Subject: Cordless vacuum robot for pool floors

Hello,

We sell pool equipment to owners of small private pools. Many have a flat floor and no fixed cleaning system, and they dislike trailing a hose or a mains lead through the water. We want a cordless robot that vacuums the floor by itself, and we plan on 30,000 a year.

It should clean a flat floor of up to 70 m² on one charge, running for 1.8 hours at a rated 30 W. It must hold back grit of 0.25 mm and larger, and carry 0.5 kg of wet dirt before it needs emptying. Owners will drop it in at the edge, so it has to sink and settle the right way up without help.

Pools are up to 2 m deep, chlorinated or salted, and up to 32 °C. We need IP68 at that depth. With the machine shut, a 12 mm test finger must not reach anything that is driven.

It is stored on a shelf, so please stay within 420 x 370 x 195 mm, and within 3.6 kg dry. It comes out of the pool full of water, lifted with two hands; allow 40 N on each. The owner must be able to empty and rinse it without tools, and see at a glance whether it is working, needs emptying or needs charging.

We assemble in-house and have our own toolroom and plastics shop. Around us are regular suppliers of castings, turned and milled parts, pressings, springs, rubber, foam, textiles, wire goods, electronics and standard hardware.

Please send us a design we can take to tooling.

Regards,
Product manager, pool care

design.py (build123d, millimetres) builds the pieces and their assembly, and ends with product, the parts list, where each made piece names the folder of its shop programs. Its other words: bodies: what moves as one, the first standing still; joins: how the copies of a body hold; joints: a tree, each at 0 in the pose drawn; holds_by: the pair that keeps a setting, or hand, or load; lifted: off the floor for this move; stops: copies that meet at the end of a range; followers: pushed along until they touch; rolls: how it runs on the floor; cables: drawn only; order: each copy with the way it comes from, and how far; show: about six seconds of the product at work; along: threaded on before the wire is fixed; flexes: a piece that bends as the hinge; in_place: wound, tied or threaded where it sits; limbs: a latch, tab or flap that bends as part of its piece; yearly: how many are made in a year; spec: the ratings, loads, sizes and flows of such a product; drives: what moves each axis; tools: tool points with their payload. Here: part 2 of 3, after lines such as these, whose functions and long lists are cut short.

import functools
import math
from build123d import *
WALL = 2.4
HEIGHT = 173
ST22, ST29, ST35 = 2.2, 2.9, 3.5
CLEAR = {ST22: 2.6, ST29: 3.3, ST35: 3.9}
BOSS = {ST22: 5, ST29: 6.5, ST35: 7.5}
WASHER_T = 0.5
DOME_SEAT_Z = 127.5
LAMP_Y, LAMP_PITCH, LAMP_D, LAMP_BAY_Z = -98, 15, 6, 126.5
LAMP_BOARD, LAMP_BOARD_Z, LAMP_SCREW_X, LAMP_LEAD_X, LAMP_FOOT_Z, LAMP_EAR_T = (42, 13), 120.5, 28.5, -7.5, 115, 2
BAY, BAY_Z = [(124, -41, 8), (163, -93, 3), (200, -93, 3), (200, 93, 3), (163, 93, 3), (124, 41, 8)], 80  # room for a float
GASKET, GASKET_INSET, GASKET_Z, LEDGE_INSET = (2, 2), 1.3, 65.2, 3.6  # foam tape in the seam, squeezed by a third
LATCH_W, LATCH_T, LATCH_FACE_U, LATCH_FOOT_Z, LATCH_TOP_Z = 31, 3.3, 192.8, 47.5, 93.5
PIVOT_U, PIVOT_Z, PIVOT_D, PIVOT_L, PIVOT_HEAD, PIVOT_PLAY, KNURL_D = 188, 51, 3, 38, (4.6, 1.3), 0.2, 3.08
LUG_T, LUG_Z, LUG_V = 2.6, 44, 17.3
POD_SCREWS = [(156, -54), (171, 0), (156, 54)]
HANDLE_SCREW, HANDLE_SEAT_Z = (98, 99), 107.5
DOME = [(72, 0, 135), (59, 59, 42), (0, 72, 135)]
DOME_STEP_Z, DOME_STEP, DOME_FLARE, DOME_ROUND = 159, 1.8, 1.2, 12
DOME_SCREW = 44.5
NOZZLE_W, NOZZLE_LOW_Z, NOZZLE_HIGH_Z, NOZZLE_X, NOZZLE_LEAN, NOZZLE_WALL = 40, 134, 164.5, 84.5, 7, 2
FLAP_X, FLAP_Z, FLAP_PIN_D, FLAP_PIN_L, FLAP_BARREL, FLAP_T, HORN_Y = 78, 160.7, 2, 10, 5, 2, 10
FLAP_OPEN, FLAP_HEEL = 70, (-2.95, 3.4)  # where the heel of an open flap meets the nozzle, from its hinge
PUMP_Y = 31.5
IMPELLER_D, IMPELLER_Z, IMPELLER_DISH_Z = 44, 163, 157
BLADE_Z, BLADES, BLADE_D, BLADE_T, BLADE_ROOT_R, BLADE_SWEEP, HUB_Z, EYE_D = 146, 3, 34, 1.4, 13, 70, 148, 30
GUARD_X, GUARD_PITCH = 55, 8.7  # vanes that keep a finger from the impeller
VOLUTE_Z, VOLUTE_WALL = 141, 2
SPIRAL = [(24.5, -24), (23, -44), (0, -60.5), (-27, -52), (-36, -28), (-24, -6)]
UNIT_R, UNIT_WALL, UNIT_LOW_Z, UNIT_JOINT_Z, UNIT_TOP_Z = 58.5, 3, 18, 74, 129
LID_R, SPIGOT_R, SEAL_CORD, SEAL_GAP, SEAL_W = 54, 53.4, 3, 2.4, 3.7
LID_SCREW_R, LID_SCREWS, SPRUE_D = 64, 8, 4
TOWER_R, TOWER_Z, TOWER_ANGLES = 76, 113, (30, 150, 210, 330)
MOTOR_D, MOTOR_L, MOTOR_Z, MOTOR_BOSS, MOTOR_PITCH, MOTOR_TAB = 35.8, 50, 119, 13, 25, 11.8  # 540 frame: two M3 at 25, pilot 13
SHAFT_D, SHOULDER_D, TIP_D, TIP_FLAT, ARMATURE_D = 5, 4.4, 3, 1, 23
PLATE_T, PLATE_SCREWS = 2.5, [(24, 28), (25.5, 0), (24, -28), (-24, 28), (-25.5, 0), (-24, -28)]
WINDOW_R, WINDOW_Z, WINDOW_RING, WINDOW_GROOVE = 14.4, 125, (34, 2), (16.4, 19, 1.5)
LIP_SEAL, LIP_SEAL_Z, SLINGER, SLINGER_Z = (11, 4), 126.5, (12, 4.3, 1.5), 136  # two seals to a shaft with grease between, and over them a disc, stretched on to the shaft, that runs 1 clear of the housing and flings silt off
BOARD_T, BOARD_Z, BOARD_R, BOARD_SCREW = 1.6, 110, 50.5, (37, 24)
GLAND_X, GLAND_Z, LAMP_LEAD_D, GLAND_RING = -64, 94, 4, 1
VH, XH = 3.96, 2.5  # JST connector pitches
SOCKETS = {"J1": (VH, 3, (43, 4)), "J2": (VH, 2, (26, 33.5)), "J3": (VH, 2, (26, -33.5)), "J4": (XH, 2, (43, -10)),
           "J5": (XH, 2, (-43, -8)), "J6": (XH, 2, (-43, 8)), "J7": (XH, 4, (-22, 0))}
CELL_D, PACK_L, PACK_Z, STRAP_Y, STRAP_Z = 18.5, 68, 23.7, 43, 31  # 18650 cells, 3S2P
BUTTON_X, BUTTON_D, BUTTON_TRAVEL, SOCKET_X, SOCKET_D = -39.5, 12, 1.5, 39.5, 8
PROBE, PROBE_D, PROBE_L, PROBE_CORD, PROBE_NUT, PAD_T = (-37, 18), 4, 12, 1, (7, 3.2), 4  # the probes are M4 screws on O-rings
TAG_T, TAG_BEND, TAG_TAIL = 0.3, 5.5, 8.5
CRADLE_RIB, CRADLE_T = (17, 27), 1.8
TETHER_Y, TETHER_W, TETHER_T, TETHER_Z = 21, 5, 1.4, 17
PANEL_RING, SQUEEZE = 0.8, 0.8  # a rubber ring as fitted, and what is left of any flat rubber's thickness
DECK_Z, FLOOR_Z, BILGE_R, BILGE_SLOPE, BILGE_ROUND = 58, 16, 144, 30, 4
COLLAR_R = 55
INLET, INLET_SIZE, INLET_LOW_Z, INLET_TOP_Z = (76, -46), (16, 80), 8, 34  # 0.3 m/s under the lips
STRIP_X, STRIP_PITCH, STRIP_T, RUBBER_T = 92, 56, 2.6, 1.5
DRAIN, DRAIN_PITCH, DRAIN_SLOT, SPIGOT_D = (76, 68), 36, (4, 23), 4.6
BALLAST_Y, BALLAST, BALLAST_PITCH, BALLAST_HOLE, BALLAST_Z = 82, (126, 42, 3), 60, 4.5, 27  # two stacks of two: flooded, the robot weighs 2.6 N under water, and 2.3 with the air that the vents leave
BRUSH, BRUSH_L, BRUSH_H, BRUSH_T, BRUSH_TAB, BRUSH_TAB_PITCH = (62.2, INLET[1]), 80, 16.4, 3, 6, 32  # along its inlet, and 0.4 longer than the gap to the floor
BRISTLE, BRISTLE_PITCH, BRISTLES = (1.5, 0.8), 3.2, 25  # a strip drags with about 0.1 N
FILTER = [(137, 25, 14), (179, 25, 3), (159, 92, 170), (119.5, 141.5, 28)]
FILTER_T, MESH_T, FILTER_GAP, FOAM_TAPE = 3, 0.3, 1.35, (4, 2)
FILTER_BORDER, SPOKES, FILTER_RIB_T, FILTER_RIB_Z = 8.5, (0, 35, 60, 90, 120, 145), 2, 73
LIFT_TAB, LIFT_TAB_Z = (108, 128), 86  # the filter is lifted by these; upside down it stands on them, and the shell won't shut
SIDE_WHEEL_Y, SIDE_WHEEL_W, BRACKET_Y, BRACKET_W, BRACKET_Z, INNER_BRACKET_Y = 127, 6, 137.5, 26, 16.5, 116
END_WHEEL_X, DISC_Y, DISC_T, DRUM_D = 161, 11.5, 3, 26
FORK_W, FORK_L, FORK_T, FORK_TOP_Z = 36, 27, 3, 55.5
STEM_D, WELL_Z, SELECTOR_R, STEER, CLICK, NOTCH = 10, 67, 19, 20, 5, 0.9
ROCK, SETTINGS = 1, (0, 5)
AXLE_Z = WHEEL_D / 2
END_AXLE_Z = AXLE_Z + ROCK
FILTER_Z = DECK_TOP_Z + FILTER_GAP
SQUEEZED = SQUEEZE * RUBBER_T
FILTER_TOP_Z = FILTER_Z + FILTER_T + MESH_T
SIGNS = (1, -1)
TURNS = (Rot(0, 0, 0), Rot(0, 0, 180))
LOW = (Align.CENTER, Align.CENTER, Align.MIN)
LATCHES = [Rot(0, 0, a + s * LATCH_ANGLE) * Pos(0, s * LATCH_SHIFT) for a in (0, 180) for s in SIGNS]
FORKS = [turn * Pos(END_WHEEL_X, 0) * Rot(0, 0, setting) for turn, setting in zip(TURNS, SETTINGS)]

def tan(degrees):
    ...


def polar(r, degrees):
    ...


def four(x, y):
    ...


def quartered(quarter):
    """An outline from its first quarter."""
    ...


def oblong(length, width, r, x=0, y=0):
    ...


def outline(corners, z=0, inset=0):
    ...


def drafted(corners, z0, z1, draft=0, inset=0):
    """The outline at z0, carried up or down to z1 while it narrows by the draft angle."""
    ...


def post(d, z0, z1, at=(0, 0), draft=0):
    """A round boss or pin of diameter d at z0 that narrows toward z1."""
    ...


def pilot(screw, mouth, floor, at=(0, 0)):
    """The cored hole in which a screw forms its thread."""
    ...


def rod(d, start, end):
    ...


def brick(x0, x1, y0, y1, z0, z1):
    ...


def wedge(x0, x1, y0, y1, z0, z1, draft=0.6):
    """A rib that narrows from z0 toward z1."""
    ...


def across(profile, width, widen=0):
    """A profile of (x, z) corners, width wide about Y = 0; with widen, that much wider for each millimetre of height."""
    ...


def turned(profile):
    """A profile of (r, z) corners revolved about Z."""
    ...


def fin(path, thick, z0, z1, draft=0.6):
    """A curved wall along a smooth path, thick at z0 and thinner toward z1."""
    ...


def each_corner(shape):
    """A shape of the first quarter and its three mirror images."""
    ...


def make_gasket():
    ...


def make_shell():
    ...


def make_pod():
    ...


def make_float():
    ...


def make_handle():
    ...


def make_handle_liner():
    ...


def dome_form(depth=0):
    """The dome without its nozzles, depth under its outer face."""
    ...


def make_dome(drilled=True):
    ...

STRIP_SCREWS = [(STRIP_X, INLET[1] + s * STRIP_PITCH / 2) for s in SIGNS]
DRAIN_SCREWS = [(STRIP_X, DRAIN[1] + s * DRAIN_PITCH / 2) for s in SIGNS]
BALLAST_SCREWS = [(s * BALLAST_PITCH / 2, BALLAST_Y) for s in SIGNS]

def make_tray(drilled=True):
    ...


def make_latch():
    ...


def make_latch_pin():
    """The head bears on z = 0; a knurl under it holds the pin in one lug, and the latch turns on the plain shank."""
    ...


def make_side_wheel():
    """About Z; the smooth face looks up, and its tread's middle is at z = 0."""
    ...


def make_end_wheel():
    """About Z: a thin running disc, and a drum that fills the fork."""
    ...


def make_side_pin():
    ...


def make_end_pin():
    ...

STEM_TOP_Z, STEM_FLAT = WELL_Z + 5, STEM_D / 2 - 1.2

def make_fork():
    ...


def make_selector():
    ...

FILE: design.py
def make_filter_frame():
    """The mesh lies underneath, so the suction draws it against the spokes"""
    edge, low, top, half = quartered(FILTER), FILTER_Z + MESH_T, FILTER_TOP_Z, FILTER_RIB_T / 2
    with BuildPart() as ribs:
        add([Rot(0, 0, angle) * turn * wedge(UNIT_R + 2, 200, -half, half, top, FILTER_RIB_Z) for angle in SPOKES for turn in TURNS])
        add(drafted(edge, top, FILTER_RIB_Z, 0, FILTER_BORDER - half), mode=Mode.INTERSECT)
        add(drafted(edge, top, FILTER_RIB_Z, 1.5, FILTER_BORDER - FILTER_RIB_T - 0.4).cut(drafted(edge, top, FILTER_RIB_Z, -1.5, FILTER_BORDER - 0.2)))
    with BuildPart() as tab:
        add(wedge(0.1 - half, half - 0.1, *LIFT_TAB, FILTER_RIB_Z, LIFT_TAB_Z))
        fillet(tab.faces().sort_by(Axis.Z)[-1].edges().filter_by(Axis.X), 5)
    with BuildPart() as frame:
        add(drafted(edge, low, top, 1))
        with BuildSketch(Plane.XY.offset(low)) as windows:
            add(Face(outline(edge, 0, FILTER_BORDER)))
            Circle(COLLAR_R + 8, mode=Mode.SUBTRACT)
            for angle in SPOKES:
                Rectangle(400, 3, rotation=angle, mode=Mode.SUBTRACT)
        extrude(windows.sketch, FILTER_T, mode=Mode.SUBTRACT)
        add(post(2 * LID_R + 1, low, top), mode=Mode.SUBTRACT)
        add([ribs.part, *[turn * tab.part for turn in TURNS]])
    return frame.part


def make_filter_mesh():  # 200 micron polyester
    with BuildPart() as mesh:
        add(drafted(quartered(FILTER), 0, MESH_T))
        Hole(LID_R + 0.5)
    return mesh.part


def make_filter_seal():  # foam tape under the frame's edge
    with BuildPart() as tape:
        add(drafted(quartered(FILTER), FILTER_Z, FILTER_Z - FOAM_TAPE[1], inset=0.6))
        add(drafted(quartered(FILTER), FILTER_Z, FILTER_Z - FOAM_TAPE[1], inset=0.6 + FOAM_TAPE[0]), mode=Mode.SUBTRACT)
    return tape.part


INLET_FLAP = oblong(34, INLET_SIZE[1] + 8, 3, INLET[0] + 5, INLET[1])
DRAIN_FLAP = oblong(36, 58, 3, DRAIN[0] + 5, DRAIN[1])
DRAIN_MESH = oblong(24, 56, 3, *DRAIN)
BALLAST_PLATE = oblong(*BALLAST[:2], 5, 0, BALLAST_Y)


def flat_piece(edge, thick, holes):
    with BuildPart() as piece:
        add(drafted(edge, 0, thick))
        with Locations(*holes):
            Hole(SPIGOT_D / 2 + 0.1)
    return piece.part


def make_inlet_flap():
    return flat_piece(INLET_FLAP, RUBBER_T, STRIP_SCREWS)


def make_drain_flap():
    return flat_piece(DRAIN_FLAP, RUBBER_T, DRAIN_SCREWS)


def make_drain_mesh():  # keeps the dirt in while the tray drains
    with BuildPart() as mesh:
        add(drafted(DRAIN_MESH, 0, MESH_T))
    return mesh.part


def make_ballast():
    with BuildPart() as plate:
        add(drafted(BALLAST_PLATE, 0, BALLAST[2]))
        with Locations(*BALLAST_SCREWS):
            Hole(BALLAST_HOLE / 2)
    return plate.part


def make_clamp_strip():
    with BuildPart() as strip:
        add(drafted(oblong(9, INLET_SIZE[1] + 6, 2, STRIP_X, INLET[1]), 0, STRIP_T, 2))
        with Locations(*STRIP_SCREWS):
            Hole(CLEAR[ST29] / 2)
    return strip.part


def make_brush():  # a soft comb, drawn lying flat; its barbed tabs pull through the tray's floor
    neck = BRUSH_TAB / 2 - 0.05
    with BuildPart() as brush:
        with BuildSketch() as back:
            Rectangle(BRUSH_L - 0.4, 5, align=(Align.CENTER, Align.MAX))
            with GridLocations(BRUSH_TAB_PITCH, 0, 3, 1):
                half = [(neck, 0), (neck, WALL + 0.1), (neck + 0.8, WALL + 0.1), (neck - 1, WALL + 4)]
                Polygon(*half, *[(-x, y) for x, y in half[::-1]], align=None)
        extrude(back.sketch, BRUSH_T / 2, both=True)
        with BuildSketch() as bristles:
            with Locations((0, -BRUSH_H / 2)), GridLocations(BRISTLE_PITCH, 0, BRISTLES, 1):
                Rectangle(BRISTLE[0], BRUSH_H)
        extrude(bristles.sketch, BRISTLE[1] / 2, both=True)
    return brush.part


HEEL_TIP = polar(math.hypot(*FLAP_HEEL), math.degrees(math.atan2(FLAP_HEEL[1], FLAP_HEEL[0])) - FLAP_OPEN - NOZZLE_LEAN)


def make_outlet_flap():
    """Hangs from its hinge on the Y axis, its face toward +X."""
    w, drop = NOZZLE_W - 2 * NOZZLE_WALL - 1, (FLAP_Z - NOZZLE_LOW_Z - NOZZLE_WALL - 0.4) / math.cos(math.radians(NOZZLE_LEAN))
    with BuildPart() as flap:
        add(brick(-FLAP_T / 2, FLAP_T / 2, -w / 2, w / 2, -drop, 0))
        fillet(flap.faces().sort_by(Axis.Z)[0].edges().filter_by(Axis.X), 1.5)
        add(rod(FLAP_BARREL, (0, -w / 2, 0), (0, w / 2, 0)))
        add(across([(0, 2.3), (2, 0.5), (HEEL_TIP[0] + 0.7, HEEL_TIP[1] - 0.8), HEEL_TIP], w))
        add([Pos(0, s * HORN_Y) * Rot(0, 90, 0) * drafted(oblong(2.6, 4.4, 0.8, -0.6), 0, 7.5, 2) for s in SIGNS])
        add([rod(FLAP_PIN_D, (0, s * (NOZZLE_W / 2 - FLAP_PIN_L - 0.5), 0), (0, s * w, 0)) for s in SIGNS], mode=Mode.SUBTRACT)
    return flap.part


def make_volute():
    """The floor under both impellers, and the walls that lead each to its own nozzle."""
    under, edge, mouth = VOLUTE_Z - VOLUTE_WALL, WALL + 0.3 - DOME_FLARE, NOZZLE_W / 2 - NOZZLE_WALL
    posts, eyes = four(DOME_SCREW, DOME_SCREW), [(0, s * PUMP_Y) for s in SIGNS]
    spiral = SPIRAL + [(0, 0)] + [(-x, -y) for x, y in SPIRAL[::-1]]
    guides = [[(SPIRAL[0][0], SPIRAL[0][1] - 0.6), (38, -21), (55, -mouth - 0.5), (72, -mouth)], [(30.5, 12.5), (42, 12.5), (56, mouth - 1), (72, mouth)]]
    with BuildPart() as walls:
        add(fin(spiral, VOLUTE_WALL + 0.2, VOLUTE_Z - 1, HEIGHT))
        add([turn * fin(path, VOLUTE_WALL, VOLUTE_Z - 1.2, HEIGHT) for path in guides for turn in TURNS])
        add([turn * Pos(0, k * GUARD_PITCH) * wedge(GUARD_X, 72, -0.9, 0.9, VOLUTE_Z - 0.8, HEIGHT) for k in (-1, 0, 1) for turn in TURNS])
        add(dome_form(WALL + 0.35), mode=Mode.INTERSECT)
    with BuildPart() as volute:
        add(drafted(quartered(DOME), DOME_SEAT_Z, VOLUTE_Z, 2.2, edge))
        add(drafted(quartered(DOME), DOME_SEAT_Z, under, 2.2, edge + VOLUTE_WALL).cut(*[post(BOSS[ST35] + 0.5, DOME_SEAT_Z, VOLUTE_Z, at, -1) for at in posts]), mode=Mode.SUBTRACT)
        add(walls.part)
        for at in eyes:  # a bell mouth rises to just under the blades
            r, top = EYE_D / 2, BLADE_Z - 1
            add(Pos(*at) * turned([(0, under), (IMPELLER_D / 2 + 1, under), (IMPELLER_D / 2 + 0.5, top), (0, top)]))
            add(Pos(*at) * turned([(0, under - 1), (IMPELLER_D / 2 - 1.3, under - 1), (IMPELLER_D / 2 - 2, top - 2), (r + 0.1, top - 2), (r, top + 1), (0, top + 1)]), mode=Mode.SUBTRACT)
        add([post(CLEAR[ST35], VOLUTE_Z, DOME_SEAT_Z, at, -0.6) for at in posts], mode=Mode.SUBTRACT)
    return volute.part


def make_impeller():
    """A dished disc with backward-curved blades under it; it turns clockwise, seen from above. Its hub is clamped between two washers against the shaft's shoulder."""
    r, t = IMPELLER_D / 2, 2
    blade = [polar(BLADE_ROOT_R + (BLADE_D / 2 - BLADE_ROOT_R) * k / 3, BLADE_SWEEP * k / 3) for k in range(4)]
    with BuildPart() as disc:
        with BuildSketch(Plane.XZ) as profile:
            Polygon((0, HUB_Z), (3.6, HUB_Z), (3.9, IMPELLER_DISH_Z - t), (5.5, IMPELLER_DISH_Z - t), (12.5, IMPELLER_Z - t), (r, IMPELLER_Z - t), (r, IMPELLER_Z), (11.7, IMPELLER_Z), (4.7, IMPELLER_DISH_Z), (0, IMPELLER_DISH_Z), align=None)
            fillet([v for v in profile.vertices() if 11 < v.X < 13], 12)
        revolve(profile.sketch, Axis.Z)
    with BuildPart() as blades:
        add([Rot(0, 0, 360 / BLADES * k) * fin(blade, BLADE_T, IMPELLER_Z, BLADE_Z) for k in range(BLADES)])
        add(turned([(0, IMPELLER_DISH_Z - 1), (5.1, IMPELLER_DISH_Z - 1), (12.6, IMPELLER_Z - 1.4), (r + 2, IMPELLER_Z - 1), (r + 2, 170), (0, 170)]), mode=Mode.SUBTRACT)
    with BuildPart() as impeller:
        add(disc.part)
        add(blades.part)
        add(post(TIP_D + 0.04, IMPELLER_DISH_Z, HUB_Z, draft=-0.55).cut(wedge(TIP_FLAT + 0.02, 3, -3, 3, IMPELLER_DISH_Z, HUB_Z, 0.55)), mode=Mode.SUBTRACT)
    return impeller.part


LID_SCREW_ANGLES = [(k + 0.5) * 360 / LID_SCREWS for k in range(LID_SCREWS)]
UNIT_ROOF_Z = UNIT_TOP_Z - UNIT_WALL
UNIT_FLOOR_Z = UNIT_LOW_Z + UNIT_WALL


@functools.cache
def housing_form(depth=0):
    with BuildPart() as form:
        with BuildSketch(Plane.XZ) as profile:
            r, top = UNIT_R - 1.9 - depth, UNIT_TOP_Z - depth
            Polygon((0, UNIT_JOINT_Z), (r + 0.1, UNIT_JOINT_Z), (r - 0.7, top), (0, top), align=None)
            fillet(profile.vertices().group_by(Axis.Y)[-1].sort_by(Axis.X)[-1], 6.5 - depth)
        revolve(profile.sketch, Axis.Z)
    return form.part


def make_housing(gland_d=12):
    joint, plate_z, pumps = UNIT_JOINT_Z, MOTOR_Z + PLATE_T, [(0, s * PUMP_Y) for s in SIGNS]
    seat, tower_z, (groove_in, groove_out, groove) = SPIGOT_R + SEAL_GAP, LIP_SEAL_Z + 2 * LIP_SEAL[1] + 0.5, WINDOW_GROOVE
    with BuildPart() as housing:
        add(housing_form())
        add(turned([(0, joint), (UNIT_R, joint), (UNIT_R - 0.15, joint + 6), (UNIT_R - 2.5, joint + 10), (0, joint + 10)]))
        for angle in LID_SCREW_ANGLES:
            add(Rot(0, 0, angle) * post(BOSS[ST29] + 0.4, joint, joint + 13.5, (LID_SCREW_R, 0), 1))
            add(Rot(0, 0, angle) * wedge(UNIT_R - 3.5, LID_SCREW_R - 2, -1.2, 1.2, joint, joint + 12))
        for angle in TOWER_ANGLES:
            add(Rot(0, 0, angle) * post(14, joint, TOWER_Z, (TOWER_R, 0), 1.5))
            add(Rot(0, 0, angle) * wedge(UNIT_R - 4, TOWER_R - 4, -1.4, 1.4, joint, TOWER_Z - 3))
        add([post(LIP_SEAL[0] + 5, UNIT_TOP_Z - 1, tower_z, at, 1) for at in pumps])
        add([post(BOSS[ST29] + 0.5, UNIT_TOP_Z - 1, UNIT_TOP_Z + 2.5, at, 5) for at in PLATE_SCREWS])
        add(Pos(GLAND_X, 0, GLAND_Z) * Rot(0, 90, 0) * post(18, 0, 10, draft=-1.5))
        inner = [post(BOSS[ST29], plate_z, UNIT_TOP_Z, at, -1) for at in PLATE_SCREWS] + [post(BOSS[ST29], BOARD_Z, UNIT_TOP_Z, at, -0.9) for at in four(*BOARD_SCREW)]
        rings = [post(MOTOR_BOSS + 4.2, plate_z, UNIT_TOP_Z, at, -1).cut(post(MOTOR_BOSS + 0.25, plate_z, LIP_SEAL_Z - 2.2, at, 0.55)) for at in pumps]
        add(housing_form(UNIT_WALL).cut(*inner, *rings, post(2 * groove_out + 3.6, plate_z, UNIT_TOP_Z, draft=-1)), mode=Mode.SUBTRACT)
        add(turned([(0, plate_z), (WINDOW_R, plate_z), (WINDOW_R - 0.1, WINDOW_Z), (groove_out - 1.1, WINDOW_Z), (groove_out - 1, UNIT_TOP_Z), (0, UNIT_TOP_Z)]), mode=Mode.SUBTRACT)
        add(turned([(groove_in, plate_z), (groove_out, plate_z), (groove_out - 0.03, plate_z + groove), (groove_in + 0.03, plate_z + groove)]), mode=Mode.SUBTRACT)
        add(turned([(0, joint), (seat + 0.5, joint), (seat, joint + 1), (seat - 0.04, joint + SEAL_W), (0, joint + SEAL_W)]), mode=Mode.SUBTRACT)  # O-ring seat
        add([pilot(ST29, joint, joint + 11.5, polar(LID_SCREW_R, a)) for a in LID_SCREW_ANGLES], mode=Mode.SUBTRACT)
        add([s for a in TOWER_ANGLES for s in (post(10, joint, TOWER_Z - 2.5, polar(TOWER_R, a), 1.5), post(CLEAR[ST35], joint, TOWER_Z, polar(TOWER_R, a)))], mode=Mode.SUBTRACT)
        add([pilot(ST29, plate_z, UNIT_TOP_Z + 0.3, at) for at in PLATE_SCREWS], mode=Mode.SUBTRACT)
        add([pilot(ST29, BOARD_Z, UNIT_ROOF_Z, at) for at in four(*BOARD_SCREW)], mode=Mode.SUBTRACT)
        r, way = LIP_SEAL[0] / 2, SHAFT_D / 2 + 0.4  # the seals' seat is 11 H8, without draft
        add([Pos(*at) * turned([(0, plate_z), (way, plate_z), (way, LIP_SEAL_Z), (r, LIP_SEAL_Z), (r, tower_z - 0.7), (r + 0.4, tower_z), (0, tower_z)]) for at in pumps], mode=Mode.SUBTRACT)
        add(rod(gland_d, (GLAND_X, 0, GLAND_Z), (-50, 0, GLAND_Z)), mode=Mode.SUBTRACT)  # M12 x 1.5
    return housing.part


PROBES = [(PROBE[0], s * PROBE[1]) for s in SIGNS]
PROBE_NUT_Z, PROBE_GROOVE = UNIT_FLOOR_Z + 1, 0.75 * PROBE_CORD
TETHER, TETHER_SCREW_Z = (SOCKET_X, TETHER_Y), TETHER_Z - SQUEEZE * TETHER_T


def cradle():
    """Stops on all four sides of the pack, each braced against the lid's wall."""
    (x, y), t, foot = CRADLE_RIB, CRADLE_T, UNIT_FLOOR_Z - 0.5
    side, end, high, low = 1.5 * CELL_D + 0.6, PACK_L / 2 + 0.4, PACK_Z + 1.8 * CELL_D, PACK_Z + 16
    with BuildPart() as corner:
        add([wedge(side, side + t, y - 4, y + 4, high, foot, -0.55), wedge(side + 1, LID_R, y - t / 2, y + t / 2, high - 1, foot, -0.55)])
        add([wedge(x - 5, x + 5, end, end + t, low, foot, -0.55), wedge(x - t / 2, x + t / 2, end + 1, LID_R, low - 1, foot, -0.55)])
        add(post(2 * LID_R - 4, foot, high), mode=Mode.INTERSECT)
    return each_corner(corner.part)


def make_lid():
    joint, low, flange = UNIT_JOINT_Z, UNIT_LOW_Z, UNIT_JOINT_Z - UNIT_WALL
    foot, bore = LID_R - 1.1, LID_R - UNIT_WALL
    with BuildPart() as lid:
        with BuildSketch(Plane.XZ) as profile:
            Polygon((0, low), (foot, low), (LID_R, flange), (UNIT_R - 2.1, flange), (UNIT_R - 2, FILTER_TOP_Z), (UNIT_R - 0.2, FILTER_TOP_Z), (UNIT_R, joint), (SPIGOT_R + 0.03, joint),
                    (SPIGOT_R - 0.07, joint + 6.5), (SPIGOT_R - 0.6, joint + 8), (bore + 0.2, joint + 8), (foot - UNIT_WALL, UNIT_FLOOR_Z), (0, UNIT_FLOOR_Z), align=None)
            fillet(profile.vertices().group_by(Axis.Y)[0].sort_by(Axis.X)[-1], 3)
            fillet([v for v in profile.vertices() if abs(v.X - foot + UNIT_WALL) < 0.01 and v.Y < 30], 1)
        revolve(profile.sketch, Axis.Z)
        add([Rot(0, 0, a) * drafted(oblong(11, 8.4, 3.9, LID_SCREW_R - 1.3), joint, flange, 2).fuse(wedge(UNIT_R - 1.5, LID_SCREW_R, -4.1, 4.1, joint, flange, 2)) for a in LID_SCREW_ANGLES])
        add([post(BOSS[ST29], STRAP_Z, low + 1, (0, s * STRAP_Y), -1) for s in SIGNS])
        add(cradle())
        add([post(9, PROBE_NUT_Z, low + 1, at, -3) for at in PROBES])
        add([post(BOSS[ST29], low + 9, low + 1, TETHER, -1), post(9, TETHER_Z, low + 1, TETHER, -3), post(SPIGOT_D, TETHER_Z, TETHER_SCREW_Z, TETHER)])  # a blind boss for the cap's tether
        add(pilot(ST29, TETHER_SCREW_Z, low + 7.5, TETHER), mode=Mode.SUBTRACT)
        add(post(SPRUE_D + 0.2, low + 0.5, TETHER_SCREW_Z, draft=2))  # what is left of the sprue
        add([post(CLEAR[ST29], flange, joint, polar(LID_SCREW_R, a)) for a in LID_SCREW_ANGLES], mode=Mode.SUBTRACT)
        add([pilot(ST29, STRAP_Z, UNIT_FLOOR_Z, (0, s * STRAP_Y)) for s in SIGNS], mode=Mode.SUBTRACT)
        add([s for at in PROBES for s in (post(PROBE_D + 0.2, PROBE_NUT_Z, low, at, -0.55), post(PROBE_D + 2.6 * PROBE_CORD, low, low + PROBE_GROOVE, at))], mode=Mode.SUBTRACT)
        add([post(d + 0.2, low, UNIT_FLOOR_Z, (x, 0)) for d, x in ((BUTTON_D, BUTTON_X), (SOCKET_D, SOCKET_X))], mode=Mode.SUBTRACT)
    return lid.part


PACK_TOP_Z = PACK_Z + 2 * CELL_D
PAD = oblong(40, 60, 3)


def make_strap():  # holds the pack down on its pad
    y, t, end = PACK_L / 2 + 0.5, 2, STRAP_Y + 4.5
    half = [(y, PACK_TOP_Z), (y + 1.5, STRAP_Z), (end, STRAP_Z), (end, STRAP_Z + t), (y + 1.4 + t, STRAP_Z + t), (y + t - 0.1, PACK_TOP_Z + t)]
    with BuildPart() as strap:
        with BuildSketch(Plane.YZ) as profile:
            Polygon(*half, *[(-u, z) for u, z in half[::-1]], align=None)
            fillet(profile.vertices().group_by(Axis.Y)[-1], 2.5)
        extrude(profile.sketch, 8, both=True)
        add(wedge(-7.5, 7.5, -60, 60, STRAP_Z, PACK_TOP_Z + 3, 1), mode=Mode.INTERSECT)
        with Locations(*[(0, s * STRAP_Y, STRAP_Z + t) for s in SIGNS]):
            Hole(CLEAR[ST29] / 2, 2 * t)
    return strap.part

PLATE = quartered([(31, 33, 4), (12, 48, 5)])
PLATE_HOLES = [(MOTOR_BOSS + 0.15, (0, s * PUMP_Y)) for s in SIGNS] + [(3.4, at) for at in four(MOTOR_PITCH / 2, PUMP_Y)] + [(CLEAR[ST29], at) for at in PLATE_SCREWS]


def make_motor_plate():
    with BuildPart() as plate:
        add(drafted(PLATE, 0, PLATE_T))
        for d, at in PLATE_HOLES:
            with Locations(at):
                Hole(d / 2)
    return plate.part


LAMP_CUP = oblong(*LAMP_BOARD, 2, y=LAMP_Y)
LAMP_ROOF_Z = LAMP_BAY_Z - WALL


def lamp_room():
    """The inside of the lamp cover: a pocket for board and resin, a ledge, and a hollow under each lens."""
    hollows = [post(3.4, LAMP_BOARD_Z, LAMP_BAY_Z + 1.5, (k * LAMP_PITCH, LAMP_Y), 2) for k in (-1, 0, 1)]
    return drafted(LAMP_CUP, LAMP_BOARD_Z, LAMP_FOOT_Z, -1, -0.2).fuse(drafted(LAMP_CUP, LAMP_BOARD_Z, LAMP_ROOF_Z - 1.6, 1, 0.5), *hollows)


def make_lamp_cover():  # the three lenses stand on one clear cup, in which the lamp board is potted
    with BuildPart() as lens:
        add(post(LAMP_D + 0.1, LAMP_ROOF_Z, LAMP_BAY_Z + 4, draft=1))
        fillet(lens.faces().sort_by(Axis.Z)[-1].edges(), LAMP_D / 2 - 0.2)
    with BuildPart() as cover:
        add(drafted(LAMP_CUP, LAMP_FOOT_Z, LAMP_ROOF_Z, 1, -2))
        add(drafted(oblong(2 * LAMP_SCREW_X + 8, 9, 4, y=LAMP_Y), LAMP_FOOT_Z, LAMP_FOOT_Z + LAMP_EAR_T, 1))
        add([Pos(k * LAMP_PITCH, LAMP_Y) * lens.part for k in (-1, 0, 1)])
        add(lamp_room(), mode=Mode.SUBTRACT)
        add([post(CLEAR[ST22], LAMP_FOOT_Z, LAMP_BOARD_Z, (s * LAMP_SCREW_X, LAMP_Y)) for s in SIGNS], mode=Mode.SUBTRACT)
    return cover.part


def make_socket_cap():  # a soft cap that plugs the charging socket, with a pull tab and a tether whose eye is screwed to the lid
    top = TETHER_Z - PANEL_Z
    with BuildPart() as cap:
        with BuildSketch(Plane.XZ) as profile:
            Polygon((0, -3.6), (6.6, -3.6), (6.6, top), (5.1, top), (4.75, -0.7), (4.75, -2), (3.05, -2), (3.05, 1.4), (2.5, 2), (1.3, 2), (1.3, -2), (0, -2), align=None)
        revolve(profile.sketch, Axis.Z)
        add([brick(-TETHER_W / 2, TETHER_W / 2, s * 5.5, reach, top - TETHER_T, top) for s, reach in ((1, TETHER_Y), (-1, -12))])
        add(post(10, top - TETHER_T, top, (0, TETHER_Y)))
        with Locations((0, TETHER_Y, top)):
            Hole(SPIGOT_D / 2 + 0.1)
    return cap.part


BOARD_NOTCH = MOTOR_D / 2 + 1.5


def socket_pins(socket):
    pitch, ways, (x, y) = SOCKETS[socket]
    return [(x, y + (k - (ways - 1) / 2) * pitch) for k in range(ways)]


def make_control_board():
    with BuildPart() as board:
        with BuildSketch() as edge:
            Circle(BOARD_R)
            with Locations(*[(0, s * (PUMP_Y + 15)) for s in SIGNS]):
                SlotCenterToCenter(30, 2 * BOARD_NOTCH, rotation=90, mode=Mode.SUBTRACT)
            with Locations(*four(*BOARD_SCREW)):
                Circle(1.6, mode=Mode.SUBTRACT)
            for socket, (pitch, ways, at) in SOCKETS.items():
                with Locations(*socket_pins(socket)):
                    Circle(0.85 if pitch == VH else 0.5, mode=Mode.SUBTRACT)
        extrude(edge.sketch, BOARD_T)
    return board.part


def make_lamp_board():
    with BuildPart() as board:
        with BuildSketch() as edge:
            RectangleRounded(*LAMP_BOARD, 2)
        extrude(edge.sketch, BOARD_T)
    return board.part


# Bought parts


def pan_screw(d, length, head, high, tip):
    with BuildPart() as screw:
        with BuildSketch(Plane.XZ) as profile:
            point = (0.3, -length) if tip > 1 else (d / 2 - tip, -length)
            Polygon((0, -length), point, (d / 2, tip - length), (d / 2, 0), (head / 2, 0), (head / 2, high), (0, high), align=None)
            fillet(profile.vertices().group_by(Axis.X)[-1].sort_by(Axis.Y)[-1], high / 2)
        revolve(profile.sketch, Axis.Z)
        add([Rot(0, 0, a) * across([(-d / 2, high + 0.1), (0, high * 0.2), (d / 2, high + 0.1)], d / 5) for a in (0, 90)], mode=Mode.SUBTRACT)
    return screw.part


def make_tapping(d, length):
    return pan_screw(d, length, 1.9 * d, 0.83 * d, 0.8 * d)


def make_motor_screw():
    return pan_screw(3, 6, 5.6, 2.4, 0.35)


def make_ring(outer, inner, high):
    with BuildPart() as ring:
        Cylinder(outer / 2, high, align=LOW)
        Hole(inner / 2)
    return ring.part


def make_spring_washer():  # DIN 7980, pressed flat
    with BuildPart() as washer:
        add(make_ring(5.6, 3.1, 1))
        add(brick(0, 4, -0.1, 0.1, 0, 1), mode=Mode.SUBTRACT)
    return washer.part


def make_nut(flats, bore, high, collar=0):
    with BuildPart() as nut:
        with BuildSketch() as hexagon:
            RegularPolygon(flats / 2, 6, major_radius=False)
        extrude(hexagon.sketch, high)
        if collar:
            Cylinder(flats / 2 - 0.15, high + collar, align=LOW)
        Hole(bore / 2)
    return nut.part


def make_flap_pin():  # ISO 8741: its grooved half stands in the flap, and the plain half turns in the nozzle's cheek
    r, half = FLAP_PIN_D / 2, FLAP_PIN_L / 2
    with BuildPart() as pin:
        add(turned([(0, 0), (r - 0.2, 0), (r, 0.25), (r, half), (r + 0.04, half + 0.2), (r + 0.04, FLAP_PIN_L - 0.4), (r - 0.2, FLAP_PIN_L), (0, FLAP_PIN_L)]))
        add([Rot(0, 0, a) * brick(r - 0.2, 2 * r, -0.1, 0.1, half, FLAP_PIN_L) for a in (0, 120, 240)], mode=Mode.SUBTRACT)
    return pin.part


def make_solder_tag():
    with BuildPart() as tag:
        Cylinder(3.5, TAG_T, align=LOW)
        add([brick(0, TAG_BEND, -1.75, 1.75, 0, TAG_T), brick(TAG_BEND - TAG_T / 2, TAG_BEND + TAG_T / 2, -1.75, 1.75, 0, TAG_TAIL)])
        add([post(PROBE_D + 0.3, 0, 1), rod(1.6, (0, 0, TAG_TAIL - 1.75), (2 * TAG_BEND, 0, TAG_TAIL - 1.75))], mode=Mode.SUBTRACT)
    return tag.part


def make_o_ring(bore, cord):
    with BuildPart() as ring:
        Torus((bore + cord) / 2, cord / 2)
    return ring.part


def make_lip_seal():
    r, high, lip = LIP_SEAL[0] / 2 + 0.1, LIP_SEAL[1], SHAFT_D / 2  # the rubber jacket is 0.2 over its nominal size
    with BuildPart() as seal:
        add(turned([(lip, 0), (r - 0.3, 0), (r, 0.5), (r, high), (r - 1, high), (r - 1, 1.3), (lip + 1.2, 1.3), (lip + 1.2, high - 0.5), (lip, high - 0.5), (lip, high - 1.1), (lip + 0.5, 1.7), (lip, 0.6)]))
    return seal.part


def make_motor():
    with BuildPart() as motor:
        add(post(MOTOR_D, 0, 7 - MOTOR_L))
        fillet(motor.faces().sort_by(Axis.Z)[-1].edges(), 0.9)
        add([post(MOTOR_D - 1, -5, -MOTOR_L), post(MOTOR_BOSS, 4.5, -MOTOR_L - 3)])
        add([brick(s * MOTOR_TAB - 0.2, s * MOTOR_TAB + 0.2, -1.8, 1.8, -MOTOR_L, -MOTOR_L - 6) for s in SIGNS])
        add([post(SHAFT_D + 0.04, 5, -MOTOR_L), post(ARMATURE_D + 1, -5, 3 - MOTOR_L)], mode=Mode.SUBTRACT)
        add([post(3, 0, -4, (s * MOTOR_PITCH / 2, 0)) for s in SIGNS], mode=Mode.SUBTRACT)
        add([brick(-6, 6, s * 16, s * 19, -18, -6) for s in SIGNS], mode=Mode.SUBTRACT)
    return motor.part


def make_motor_shaft():
    """The seals slide over the thin end without touching it, and up a cone of 20 degrees on to the plain shaft."""
    shoulder, nut = HUB_Z - WASHER_T - MOTOR_Z, IMPELLER_DISH_Z + WASHER_T - MOTOR_Z
    cone = (SHAFT_D - SHOULDER_D) / 2 / tan(20)
    with BuildPart() as shaft:
        add([post(SHAFT_D, 0.1 - MOTOR_L, shoulder - cone), post(SHAFT_D, shoulder - cone, shoulder, draft=20)])
        add([post(ARMATURE_D, -9, -35), post(9.5, -35, 3.1 - MOTOR_L), post(7.5, -5.1, -9)])  # armature, commutator and thrust sleeve
        add(post(TIP_D, shoulder, nut + 5).cut(brick(TIP_FLAT, 3, -3, 3, shoulder, nut + 6)))
        chamfer(shaft.faces().sort_by(Axis.Z)[-1].edges(), 0.3)
    return shaft.part


def make_pack():
    with BuildPart() as pack:
        with BuildSketch(Plane.XZ) as sleeve:
            with Locations((0, CELL_D)):
                RectangleRounded(3 * CELL_D, 2 * CELL_D, CELL_D / 2 - 0.1)
        extrude(sleeve.sketch, PACK_L / 2, both=True)
    return pack.part


def make_pack_pad():
    with BuildPart() as pad:
        add(drafted(PAD, 0, PAD_T))
    return pad.part


def make_button():
    with BuildPart() as button:
        add(turned([(0, -18), (5, -18), (5, -12), (BUTTON_D / 2, -12), (BUTTON_D / 2, 0), (7, 0), (7, 0.7), (6.2, 1.5), (4.6, 1.5), (4.6, -1.1 - BUTTON_TRAVEL), (0, -1.1 - BUTTON_TRAVEL)]))
        add([brick(-1.1, 1.1, s * 2.5 - 0.25, s * 2.5 + 0.25, -18, -23) for s in SIGNS])
    return button.part


def make_plunger():
    with BuildPart() as plunger:
        add(post(9, -1, 1.8))
        chamfer(plunger.faces().sort_by(Axis.Z)[-1].edges(), 0.3)
    return plunger.part


def make_socket():
    with BuildPart() as socket:
        add(turned([(0, -13), (3.25, -13), (3.25, -8), (SOCKET_D / 2, -8), (SOCKET_D / 2, 0), (5, 0), (5, 2), (2.8, 2), (2.8, -7), (1, -7), (1, 1), (0, 1)]))
        add([brick(-1, 1, s * 2 - 0.2, s * 2 + 0.2, -13, -17) for s in SIGNS])
    return socket.part


def make_gland():
    with BuildPart() as gland:
        add([make_nut(15, LAMP_LEAD_D, 4), Pos(0, 0, 5) * make_nut(15, LAMP_LEAD_D, 7.5)])
        add(turned([(LAMP_LEAD_D / 2, -8), (6, -8), (6, 12), (7.2, 12), (7.2, 15), (4.7, 20), (LAMP_LEAD_D / 2, 20)]))
    return gland.part


def header_size(pitch, ways):
    return (pitch * (ways - 1) + (3.9 if pitch > 3 else 4.9), 8.5 if pitch > 3 else 5.8, 9.4 if pitch > 3 else 7)


def make_header(pitch, ways):
    long, wide, high = header_size(pitch, ways)
    with BuildPart() as header:
        Box(long, wide, high, align=LOW)
        add([brick(0.8 - long / 2, long / 2 - 0.8, 0.8 - wide / 2, wide / 2 - 0.8, 2, high), brick(-1, 1, 0, wide, 2, high)], mode=Mode.SUBTRACT)
    return header.part


def make_plug(pitch, ways):
    long, wide, high = header_size(pitch, ways)
    with BuildPart() as plug:
        add([brick(0.78 - long / 2, long / 2 - 0.78, 0.78 - wide / 2, wide / 2 - 0.78, 2, high + 3), brick(-0.9, 0.9, 0, wide / 2, 3, high + 3)])
    return plug.part


def make_potting():
    with BuildPart() as resin:
        add(drafted(LAMP_CUP, LAMP_BOARD_Z - BOARD_T, LAMP_FOOT_Z + 0.3, -1, -0.2))
        add(post(LAMP_LEAD_D, LAMP_FOOT_Z, LAMP_BOARD_Z, (LAMP_LEAD_X, LAMP_Y)), mode=Mode.SUBTRACT)
    return resin.part


UP = Rot(180, 0, 0)  # a screw driven from below, or a part that faces the floor
PUMPS = [turn * Pos(0, -PUMP_Y) for turn in TURNS]
BOARD = Pos(0, 0, BOARD_Z) * UP
PANEL_Z = UNIT_LOW_Z - PANEL_RING  # under the heads of button and socket
STRIP_Z = INLET_TOP_Z + SQUEEZED
BALLAST_TOP_Z = BALLAST_Z + 2 * BALLAST[2]
TAG_Z = PROBE_NUT_Z + PROBE_NUT[1]
PIVOT_SIDES = 2 * SIGNS  # each latch pin's head faces a side wheel


def sockets(pitch, ways):
    return [BOARD * Pos(*at, BOARD_T) * Rot(0, 0, 90) for p, n, at in SOCKETS.values() if (p, n) == (pitch, ways)]


def both(spots, z, way=Rot(0, 0, 0)):
    """Places at these spots and at those opposite."""
    return [turn * Pos(*at, z) * way for turn in TURNS for at in spots]


if __name__ == "__main__":
    pod, floater, handle, liner, latch = make_pod(), make_float(), make_handle(), make_handle_liner(), make_latch()
    flap, impeller, drain_mesh, spring_washer, slinger = make_outlet_flap(), make_impeller(), make_drain_mesh(), make_spring_washer(), make_ring(*SLINGER)
    probe, probe_ring, probe_nut, tag = pan_screw(PROBE_D, PROBE_L, 8, 3.1, 0.5), make_o_ring(PROBE_D, PROBE_CORD), make_nut(PROBE_NUT[0], PROBE_D, PROBE_NUT[1]), make_solder_tag()
    fork, selector, end_wheel, side_wheel, end_pin, side_pin = make_fork(), make_selector(), make_end_wheel(), make_side_wheel(), make_end_pin(), make_side_pin()
    inlet_flap, strip, drain_flap, ballast, brush = make_inlet_flap(), make_clamp_strip(), make_drain_flap(), make_ballast(), make_brush()
    motor, shaft, motor_screw, lip_seal, lock_nut = make_motor(), make_motor_shaft(), make_motor_screw(), make_lip_seal(), make_nut(5.5, 3, 2.4, 1.6)
    flap_pin, latch_pin, washer = make_flap_pin(), make_latch_pin(), make_ring(7, 3.2, WASHER_T)
    tiny, short, medium, long, stout = make_tapping(ST22, 6.5), make_tapping(ST29, 9.5), make_tapping(ST29, 13), make_tapping(ST35, 25), make_tapping(ST35, 13)
    motor_header, motor_plug, signal_header, signal_plug = make_header(VH, 2), make_plug(VH, 2), make_header(XH, 2), make_plug(XH, 2)
    assembly = Compound(children=[
        Location() * make_tray(),  # Tray-1
        Location() * make_shell(),  # Shell-1
        Location() * make_dome(),  # Dome-1
        Location() * make_volute(),  # Volute-1
        Location() * make_housing(),  # Housing-1
        Location() * make_lid(),  # Housing lid-1
        Location() * make_filter_frame(),  # Filter frame-1
        Pos(0, 0, FILTER_Z) * make_filter_mesh(),  # Filter mesh-1
        Location() * make_filter_seal(),  # Filter seal-1
        Pos(0, 0, FILTER_Z - FOAM_TAPE[1]) * make_ring(2 * (LID_R + 0.5 + FOAM_TAPE[0]), 2 * LID_R + 1, FOAM_TAPE[1]),  # Collar seal-1
        Location() * make_gasket(),  # Seam gasket-1
        *[turn * pod for turn in TURNS],  # Pod
        *[turn * floater for turn in TURNS],  # Float
        *[turn * handle for turn in TURNS],  # Handle
        *[turn * liner for turn in TURNS],  # Handle liner
        *[place * latch for place in LATCHES],  # Latch
        *[place * Pos(PIVOT_U, s * (LUG_V + LUG_T / 2 + 0.05), PIVOT_Z) * Rot(-s * 90, 0, 0) * latch_pin for place, s in zip(LATCHES, PIVOT_SIDES)],  # Latch pin
        *[turn * Pos(FLAP_X, 0, FLAP_Z) * Rot(0, -NOZZLE_LEAN, 0) * flap for turn in TURNS],  # Outlet flap
        *[turn * Pos(FLAP_X, s * NOZZLE_W / 2, FLAP_Z) * Rot(s * 90, 0, 0) * flap_pin for turn in TURNS for s in SIGNS],  # Flap pin
        *[place * impeller for place in PUMPS],  # Impeller
        *[place * Pos(0, 0, IMPELLER_DISH_Z + WASHER_T) * lock_nut for place in PUMPS],  # Impeller nut
        *[place * Pos(0, 0, MOTOR_Z) * motor for place in PUMPS],  # Motor
        *[place * Pos(0, 0, MOTOR_Z) * shaft for place in PUMPS],  # Motor shaft
        *[place * Pos(0, 0, LIP_SEAL_Z + k * LIP_SEAL[1]) * lip_seal for k in (0, 1) for place in PUMPS],  # Shaft seal
        *[place * Pos(0, 0, SLINGER_Z) * slinger for place in PUMPS],  # Slinger
        Pos(0, 0, MOTOR_Z) * make_motor_plate(),  # Motor plate-1
        Pos(0, 0, MOTOR_Z + PLATE_T + WINDOW_GROOVE[2] / 2) * make_o_ring(*WINDOW_RING),  # Window O-ring-1
        *[Pos(*at, MOTOR_Z + PLATE_T) * spring_washer for at in four(MOTOR_PITCH / 2, PUMP_Y)],  # Spring washer
        *[Pos(*at, MOTOR_Z + PLATE_T + 1) * motor_screw for at in four(MOTOR_PITCH / 2, PUMP_Y)],  # Motor screw
        Pos(0, 0, UNIT_JOINT_Z + SEAL_W / 2) * make_o_ring(106, SEAL_CORD),  # Housing O-ring-1
        Pos(GLAND_X - GLAND_RING, 0, GLAND_Z) * Rot(0, -90, 0) * make_gland(),  # Cable gland-1
        Pos(GLAND_X, 0, GLAND_Z) * Rot(0, -90, 0) * make_ring(15, 12, GLAND_RING / SQUEEZE),  # Gland seal-1
        BOARD * make_control_board(),  # Control board-1
        sockets(VH, 3)[0] * make_header(VH, 3),  # Battery header-1
        sockets(VH, 3)[0] * make_plug(VH, 3),  # Battery plug-1
        *[place * motor_header for place in sockets(VH, 2)],  # Motor header
        *[place * motor_plug for place in sockets(VH, 2)],  # Motor plug
        *[place * signal_header for place in sockets(XH, 2)],  # Signal header
        *[place * signal_plug for place in sockets(XH, 2)],  # Signal plug
        sockets(XH, 4)[0] * make_header(XH, 4),  # Lamp header-1
        sockets(XH, 4)[0] * make_plug(XH, 4),  # Lamp plug-1
        Pos(0, 0, UNIT_FLOOR_Z) * make_pack_pad(),  # Battery pad-1
        Pos(0, 0, PACK_Z) * make_pack(),  # Battery pack-1
        Location() * make_strap(),  # Battery strap-1
        Pos(BUTTON_X, 0, PANEL_Z) * UP * make_button(),  # Power button-1
        Pos(BUTTON_X, 0, PANEL_Z) * UP * make_plunger(),  # Button plunger-1
        Pos(BUTTON_X, 0, UNIT_FLOOR_Z) * make_nut(14, BUTTON_D, 3),  # Button nut-1
        Pos(BUTTON_X, 0, UNIT_LOW_Z) * UP * make_ring(14, BUTTON_D, PANEL_RING / SQUEEZE),  # Button seal-1
        Pos(SOCKET_X, 0, PANEL_Z) * UP * make_socket(),  # Charging socket-1
        Pos(SOCKET_X, 0, UNIT_LOW_Z) * UP * make_ring(10, SOCKET_D, PANEL_RING / SQUEEZE),  # Socket seal-1
        Pos(SOCKET_X, 0, UNIT_FLOOR_Z) * make_nut(10, SOCKET_D, 2),  # Socket nut-1
        Pos(SOCKET_X, 0, PANEL_Z) * make_socket_cap(),  # Socket cap-1
        *[Pos(*at, UNIT_LOW_Z) * UP * probe for at in PROBES],  # Water probe
        *[Pos(*at, UNIT_LOW_Z + PROBE_GROOVE / 2) * probe_ring for at in PROBES],  # Probe O-ring
        *[Pos(*at, z) * probe_nut for z in (PROBE_NUT_Z, TAG_Z + TAG_T) for at in PROBES],  # Probe nut
        *[Pos(*at, TAG_Z) * Rot(0, 0, 180) * tag for at in PROBES],  # Solder tag
        Location() * make_lamp_cover(),  # Lamp cover-1
        Pos(0, LAMP_Y, LAMP_BOARD_Z - BOARD_T) * make_lamp_board(),  # Lamp board-1
        Location() * make_potting(),  # Potting-1
        *[place * fork for place in FORKS],  # Fork
        *[place * selector for place in FORKS],  # Steering selector
        *[place * Pos(0, 0, END_AXLE_Z) * Rot(-90, 0, 0) * end_wheel for place in FORKS],  # End wheel
        *[place * Pos(0, FORK_W / 2, END_AXLE_Z) * Rot(-90, 0, 0) * end_pin for place in FORKS],  # End axle pin
        *[turn * Pos(0, SIDE_WHEEL_Y, AXLE_Z) * Rot(-90, 0, 0) * side_wheel for turn in TURNS],  # Side wheel
        *[turn * Pos(0, BRACKET_Y, AXLE_Z) * Rot(-90, 0, 0) * side_pin for turn in TURNS],  # Side axle pin
        *[turn * Pos(0, 0, INLET_TOP_Z) * inlet_flap for turn in TURNS],  # Inlet flap
        *[turn * Pos(0, 0, STRIP_Z) * strip for turn in TURNS],  # Clamp strip
        *[turn * Pos(0, 0, FLOOR_Z - RUBBER_T) * drain_flap for turn in TURNS],  # Drain flap
        *[turn * Pos(0, 0, FLOOR_Z + WALL) * drain_mesh for turn in TURNS],  # Drain mesh
        *[turn * Pos(0, 0, BALLAST_Z + k * BALLAST[2]) * ballast for k in (0, 1) for turn in TURNS],  # Ballast plate
        *[turn * Pos(*BRUSH, FLOOR_Z) * Rot(0, 0, 90) * Rot(90, 0, 0) * brush for turn in TURNS],  # Brush strip
        *[place * washer for place in both(BALLAST_SCREWS, BALLAST_TOP_Z)],  # Washer
        *[place * washer for place in both(DRAIN_SCREWS, FLOOR_Z - SQUEEZED, UP)],  # Washer
        *[place * Pos(0, 0, z) * washer for z in (HUB_Z - WASHER_T, IMPELLER_DISH_Z) for place in PUMPS],  # Washer
        Pos(*TETHER, TETHER_SCREW_Z) * UP * washer,  # Washer-13
        *[place * short for place in both(DRAIN_SCREWS, FLOOR_Z - SQUEEZED - WASHER_T, UP)],  # Short screw
        *[place * short for place in both([(END_WHEEL_X, 0)], STEM_TOP_Z + 1.8)],  # Short screw
        *[place * short for place in both([(0, STRAP_Y)], STRAP_Z + 2)],  # Short screw
        *[Pos(*at, MOTOR_Z) * UP * short for at in PLATE_SCREWS],  # Short screw
        *[Pos(*at, BOARD_Z - BOARD_T) * UP * short for at in four(*BOARD_SCREW)],  # Short screw
        Pos(*TETHER, TETHER_SCREW_Z - WASHER_T) * UP * short,  # Short screw-19
        *[place * medium for place in both(STRIP_SCREWS, STRIP_Z + STRIP_T)],  # Medium screw
        *[place * medium for place in both(POD_SCREWS, BAY_Z - WALL, UP)],  # Medium screw
        *[Pos(*polar(LID_SCREW_R, a), UNIT_JOINT_Z - UNIT_WALL) * UP * medium for a in LID_SCREW_ANGLES],  # Medium screw
        *[place * medium for place in both(BALLAST_SCREWS, BALLAST_TOP_Z + WASHER_T)],  # Medium screw
        *[Pos(*at, DOME_SEAT_Z - WALL) * UP * long for at in four(DOME_SCREW, DOME_SCREW)],  # Dome screw
        *[Pos(*at, HANDLE_SEAT_Z - WALL) * UP * stout for at in four(*HANDLE_SCREW)],  # Stout screw
        *[Pos(*polar(TOWER_R, a), TOWER_Z - 2.5) * UP * stout for a in TOWER_ANGLES],  # Stout screw
        *[Pos(s * LAMP_SCREW_X, LAMP_Y, LAMP_FOOT_Z) * UP * tiny for s in SIGNS],  # Lamp screw
    ])


def copies(name, first, last=None):
    return [f"{name}-{k}" for k in range(first, (last or first) + 1)]


def put(names, way, travel, **more):
    return {"put": [names] if isinstance(names, str) else names, "from": list(way), "travel": travel, **more}


def made(name, material, finish, **more):
    return {name: {"folder": name.lower().replace(" ", "_"), "material": material, "finish": finish, **more}}


def thread(male, d, pitch, start, end):
    return {"male": male, "d": d, "pitch": pitch, "from": list(start), "to": list(end)}


def point(place, x, y, z):
    return list((place * Pos(x, y, z)).position)


def heading(place, x, y, z):
    return list((place * Pos(x, y, z)).position - place.position)


def steering_range(k):
    return [limit - SETTINGS[k - 1] for limit in (-STEER, STEER)]


def way_of(socket, way=None):
    """Where a wire enters its plug: at that way, or in the middle."""
    pitch, ways, (x, y) = SOCKETS[socket]
    return point(BOARD, x, y + (0 if way is None else way - (ways - 1) / 2) * pitch, BOARD_T + header_size(pitch, ways)[2] + 3)


def wire(d, colour, start, leaving, between, socket, way=None):
    end = way_of(socket, way)
    return {"d": d, "finish": colour + " rubber", "through": [["frame", list(start), list(leaving)], *[["frame", list(p), list(v)] for p, v in between], ["frame", end, ABOVE]]}


def slack(y, start, far, end, z, r, folds=1):
    """A lead's spare length, folded in the plane of its plug: it lets the lid hang 70 clear of the housing while the plugs are pulled."""
    s = math.copysign(1, far - start)
    points = [((start, y, z - r), ABOVE)]
    for low in (z + 4 * r * k for k in range(folds)):
        points += [((start + s * r, y, low), (s, 0, 0)), ((far, y, low), (s, 0, 0)), ((far + s * r, y, low + r), ABOVE),
                   ((far, y, low + 2 * r), (-s, 0, 0)), ((end + s * r, y, low + 2 * r), (-s, 0, 0)), ((end, y, low + 3 * r), ABOVE)]
    return points


def motor_leads(socket, s):
    """From both terminals of the motor on side s; the far one's lead goes round the rear bearing to the plug's outer way."""
    inner, outer = sorted((0, 1), key=lambda way: abs(way_of(socket, way)[1]))
    rise = [((*way_of(socket, way)[:2], TAB_Z + 12), ABOVE) for way in (inner, outer)]
    round_bearing = [((0, s * (PUMP_Y + MOTOR_TAB), TAB_Z), (1, 0, 0)), ((16, s * (PUMP_Y + 8.5), TAB_Z + 0.5), (1, -0.45 * s, 0.1))]
    return [wire(2, ("red", "black")[inner], (MOTOR_TAB, s * PUMP_Y, TAB_Z), (1, 0, 0), rise[:1], socket, inner),
            wire(2, ("red", "black")[outer], (-MOTOR_TAB, s * (PUMP_Y + 1.8), TAB_Z), (0, s, 0), round_bearing + rise[1:], socket, outer)]


ABOVE, BELOW = [0, 0, 1], [0, 0, -1]
ENDS = [(1, "front", 1), (2, "rear", -1)]
SIDES = [(1, "left", 1), (2, "right", -1)]
BLACK, SATIN = "#141416 plastic", "#1f1f22 plastic"
MOTOR = "brushed DC motor 540, five poles, 12 V 30 W, 4000 rpm under load, 6 A stalled, with thermal cut-out, suppressed, long hard-chromed stainless shaft 5 with shoulder, flat and M3 end"
BUTTON = "panel push button 12 mm, momentary, flush, 2 A, IP68"
SOCKET = "DC barrel socket 5.5 x 2.1, panel M8, 24 V 3 A, IP68 potted"
HOOK_ROOT_U, PAWL_ROOT_R = LATCH_FACE_U - LATCH_T - 0.4, STEM_D / 2 + 2.5
TAB_Z = MOTOR_Z - MOTOR_L - 4

product = {
    "name": "Cordless pool-floor vacuum robot",
    "yearly": 30000,
    "pieces": {
        **made("Shell", "ABS", "#1d43b8 plastic"), **made("Tray", "ABS", SATIN), **made("Pod", "ABS", BLACK), **made("Handle", "ABS", SATIN), **made("Handle liner", "ABS", SATIN),
        **made("Dome", "PC", "#302d31 plastic"),
        **made("Volute", "ABS", "#38383c plastic"), **made("Impeller", "acetal (POM)", "#e4e2d6 plastic"),
        **made("Outlet flap", "ABS", BLACK), **made("Latch", "acetal (POM)", BLACK), **made("Lamp cover", "PC", "#3a4048 clear"), **made("Float", "foam", "white foam"),
        **made("Housing", "ABS", "#e8e8e4 plastic", threads=[thread(False, 12, 1.5, (GLAND_X, 0, GLAND_Z), (GLAND_X + 10, 0, GLAND_Z))]),
        **made("Housing lid", "ABS", "#e8e8e4 plastic"), **made("Battery strap", "ABS", SATIN), **made("Battery pad", "foam", "black foam"),
        **made("Motor plate", "aluminium 5052-H32", "anodised aluminium"), **made("Socket cap", "silicone", "orange rubber"), **made("Latch pin", "stainless steel 316", "stainless steel"),
        **made("Control board", "FR4", "green"), **made("Lamp board", "FR4", "green"),
        **made("Filter frame", "ABS", SATIN), **made("Filter mesh", "fabric", "light grey fabric"), **made("Drain mesh", "fabric", "light grey fabric"),
        **made("Fork", "acetal (POM)", SATIN), **made("Steering selector", "acetal (POM)", SATIN), **made("End wheel", "ABS", SATIN), **made("Side wheel", "ABS", SATIN),
        **made("End axle pin", "acetal (POM)", SATIN), **made("Side axle pin", "acetal (POM)", SATIN),
        **made("Inlet flap", "silicone", "black rubber"), **made("Clamp strip", "ABS", SATIN), **made("Drain flap", "silicone", "black rubber"),
        **made("Ballast plate", "stainless steel 316", "stainless steel"), **made("Brush strip", "TPE", "black rubber"),
        "Motor": {"bought": MOTOR, "material": "steel", "finish": "zinc steel", "grams": 105, "threads": [thread(False, 3, 0.5, (s * MOTOR_PITCH / 2, 0, 0), (s * MOTOR_PITCH / 2, 0, -3)) for s in SIGNS]},
        "Motor shaft": {"bought": MOTOR, "material": "stainless steel 316", "finish": "stainless steel", "grams": 61, "threads": [thread(True, TIP_D, 0.5, (0, 0, IMPELLER_DISH_Z - MOTOR_Z - 1), (0, 0, IMPELLER_DISH_Z + WASHER_T - MOTOR_Z + 5))]},
        "Shaft seal": {"bought": "rotary shaft seal 5 x 11 x 4, double lip, greased, FKM", "material": "rubber FKM", "finish": "black rubber", "grams": 0.5},
        "Solder tag": {"bought": "solder tag M4, tail bent up 90 deg", "material": "brass, tinned", "finish": "tinned", "grams": 0.15},
        **{name: {"bought": f"flat sealing washer {size}, EPDM", "material": "rubber EPDM", "finish": "black rubber", "grams": grams}
           for name, size, grams in (("Button seal", "12 x 14 x 1", 0.05), ("Socket seal", "8 x 10 x 1", 0.035), ("Gland seal", "12 x 15 x 1.25", 0.1), ("Slinger", "4.3 x 12 x 1.5", 0.18))},
        **{name: {"bought": f"self-adhesive closed-cell EPDM foam tape {wide} x {thick}, {length} long", "material": "foam", "finish": "black foam", "grams": grams}
           for name, (wide, thick), length, grams in (("Filter seal", FOAM_TAPE, 1260, 1.4), ("Collar seal", FOAM_TAPE, 355, 0.4), ("Seam gasket", GASKET, 1150, 0.65))},
        "Spring washer": {"bought": "spring lock washer M3, DIN 7980, square section, 3.1 x 5.6 x 1", "material": "steel", "finish": "zinc steel", "grams": 0.1},
        "Battery pack": {"bought": "lithium-ion pack 11.1 V 6000 mAh 66.6 Wh, six 18650 cells 3S2P, with protection board and thermistor", "material": "lithium-ion cells", "finish": "#2a6fd0 plastic", "grams": 305},
        "Power button": {"bought": BUTTON, "material": "stainless steel 316", "finish": "stainless steel", "grams": 5, "threads": [thread(True, BUTTON_D, 0.75, (0, 0, 0), (0, 0, -12))]},
        "Button plunger": {"bought": BUTTON, "material": "stainless steel 316", "finish": "stainless steel", "grams": 0.8},
        "Button nut": {"bought": "panel nut M12 x 0.75", "material": "brass", "finish": "nickel", "grams": 1.1, "threads": [thread(False, BUTTON_D, 0.75, (0, 0, 0), (0, 0, 3))]},
        "Charging socket": {"bought": SOCKET, "material": "stainless steel 316", "finish": "stainless steel", "grams": 4, "threads": [thread(True, SOCKET_D, 1, (0, 0, 0), (0, 0, -8))]},
        "Socket nut": {"bought": "panel nut M8 x 1", "material": "brass", "finish": "nickel", "grams": 0.6, "threads": [thread(False, SOCKET_D, 1, (0, 0, 0), (0, 0, 2))]},
        "Cable gland": {"bought": "nylon gland M12 x 1.5 for leads of 3.5 to 7, IP68, body, seal and dome nut drawn tight on the lead", "material": "PA6", "finish": BLACK, "grams": 4, "threads": [thread(True, 12, 1.5, (0, 0, 0), (0, 0, -8))]},
        "Potting": {"bought": "polyurethane potting resin", "material": "resin", "finish": BLACK, "grams": 2.2},
        **{f"{name} {part}": {"bought": f"JST {series} {ways}-way {kind}, keyed, {amps} A", "material": "PA6", "finish": "white plastic", "grams": 0.6}
           for name, series, ways, amps in (("Battery", "VH", 3, 10), ("Motor", "VH", 2, 10), ("Signal", "XH", 2, 3), ("Lamp", "XH", 4, 3)) for part, kind in (("header", "board socket"), ("plug", "crimp plug"))},
        "Flap pin": {"bought": f"grooved pin ISO 8741 {FLAP_PIN_D} x {FLAP_PIN_L}, grooved over half its length, A4", "material": "stainless steel 316", "finish": "stainless steel", "grams": 0.25},
        **{f"{name} O-ring": {"bought": f"ORING {bore}x{cord}", "material": "rubber EPDM"} for name, bore, cord in (("Housing", 106, SEAL_CORD), ("Window", *WINDOW_RING), ("Probe", PROBE_D, PROBE_CORD))},
        **{name: {"bought": size, "material": "stainless steel 316", "finish": "stainless steel"} for name, size in (
            ("Impeller nut", "ISO10511 M3"), ("Motor screw", "ISO7045 M3x6"), ("Washer", "ISO7089 M3"), ("Water probe", "ISO7045 M4x12"), ("Probe nut", "ISO4032 M4"),
            ("Lamp screw", "TAPPING 2.2x6.5"), ("Short screw", "TAPPING 2.9x9.5"), ("Medium screw", "TAPPING 2.9x13"), ("Dome screw", "TAPPING 3.5x25"), ("Stout screw", "TAPPING 3.5x13"))},
    },
    "bodies": {
        "frame": ["Tray-1"],
        **{f"{end} pump": [f"Motor shaft-{k}", f"Impeller-{k}", f"Impeller nut-{k}", f"Slinger-{k}", f"Washer-{8 + k}", f"Washer-{10 + k}"] for k, end, s in ENDS},
        **{f"{end} flap": [f"Outlet flap-{k}", *copies("Flap pin", 2 * k - 1, 2 * k)] for k, end, s in ENDS},
        **{f"{end} fork": [f"Fork-{k}", f"Steering selector-{k}", f"End axle pin-{k}", f"Short screw-{4 + k}"] for k, end, s in ENDS},
        **{f"{end} wheel": [f"End wheel-{k}"] for k, end, s in ENDS},
        **{f"{side} wheel": [f"Side wheel-{k}"] for k, side, s in SIDES},
        **{f"latch {k}": [f"Latch-{k}"] for k in range(1, 5)},
        "socket cap": ["Socket cap-1"], "button": ["Button plunger-1"],
    },

    "joins": [
        # Handle and liner are solvent-bonded along both seams into one box section, in which a pull of 60 N makes 14 MPa.
        *[join for k in (1, 2) for join in (
            [f"Handle liner-{k}", f"Handle-{k}", "glue"], [f"Slinger-{k}", f"Motor shaft-{k}", "press"], [f"Brush strip-{k}", "Tray-1", "snap"], [f"Drain mesh-{k}", "Tray-1", "glue"],
            [f"End axle pin-{k}", f"Fork-{k}", "snap"], [f"Side axle pin-{k}", "Tray-1", "snap"])],
        *[[f"Flap pin-{k}", f"Outlet flap-{(k + 1) // 2}", "press"] for k in range(1, 5)],
        *[[pin, "Tray-1", "press"] for pin in copies("Latch pin", 1, 4)], *[[seal, "Housing-1", "press"] for seal in copies("Shaft seal", 1, 4)],
        *[join for name, count in (("Battery", 1), ("Motor", 2), ("Signal", 3), ("Lamp", 1)) for k in range(1, count + 1) for join in (
            [f"{name} header-{k}", "Control board-1", "solder"], [f"{name} plug-{k}", f"{name} header-{k}", "press"])],
        ["Filter mesh-1", "Filter frame-1", "overmould"], ["Potting-1", "Lamp cover-1", "glue"], ["Potting-1", "Lamp board-1", "glue"],
        ["Battery pad-1", "Housing lid-1", "glue"], ["Filter seal-1", "Filter mesh-1", "glue"], ["Collar seal-1", "Filter mesh-1", "glue"], ["Seam gasket-1", "Tray-1", "glue"],  # self-adhesive
    ],
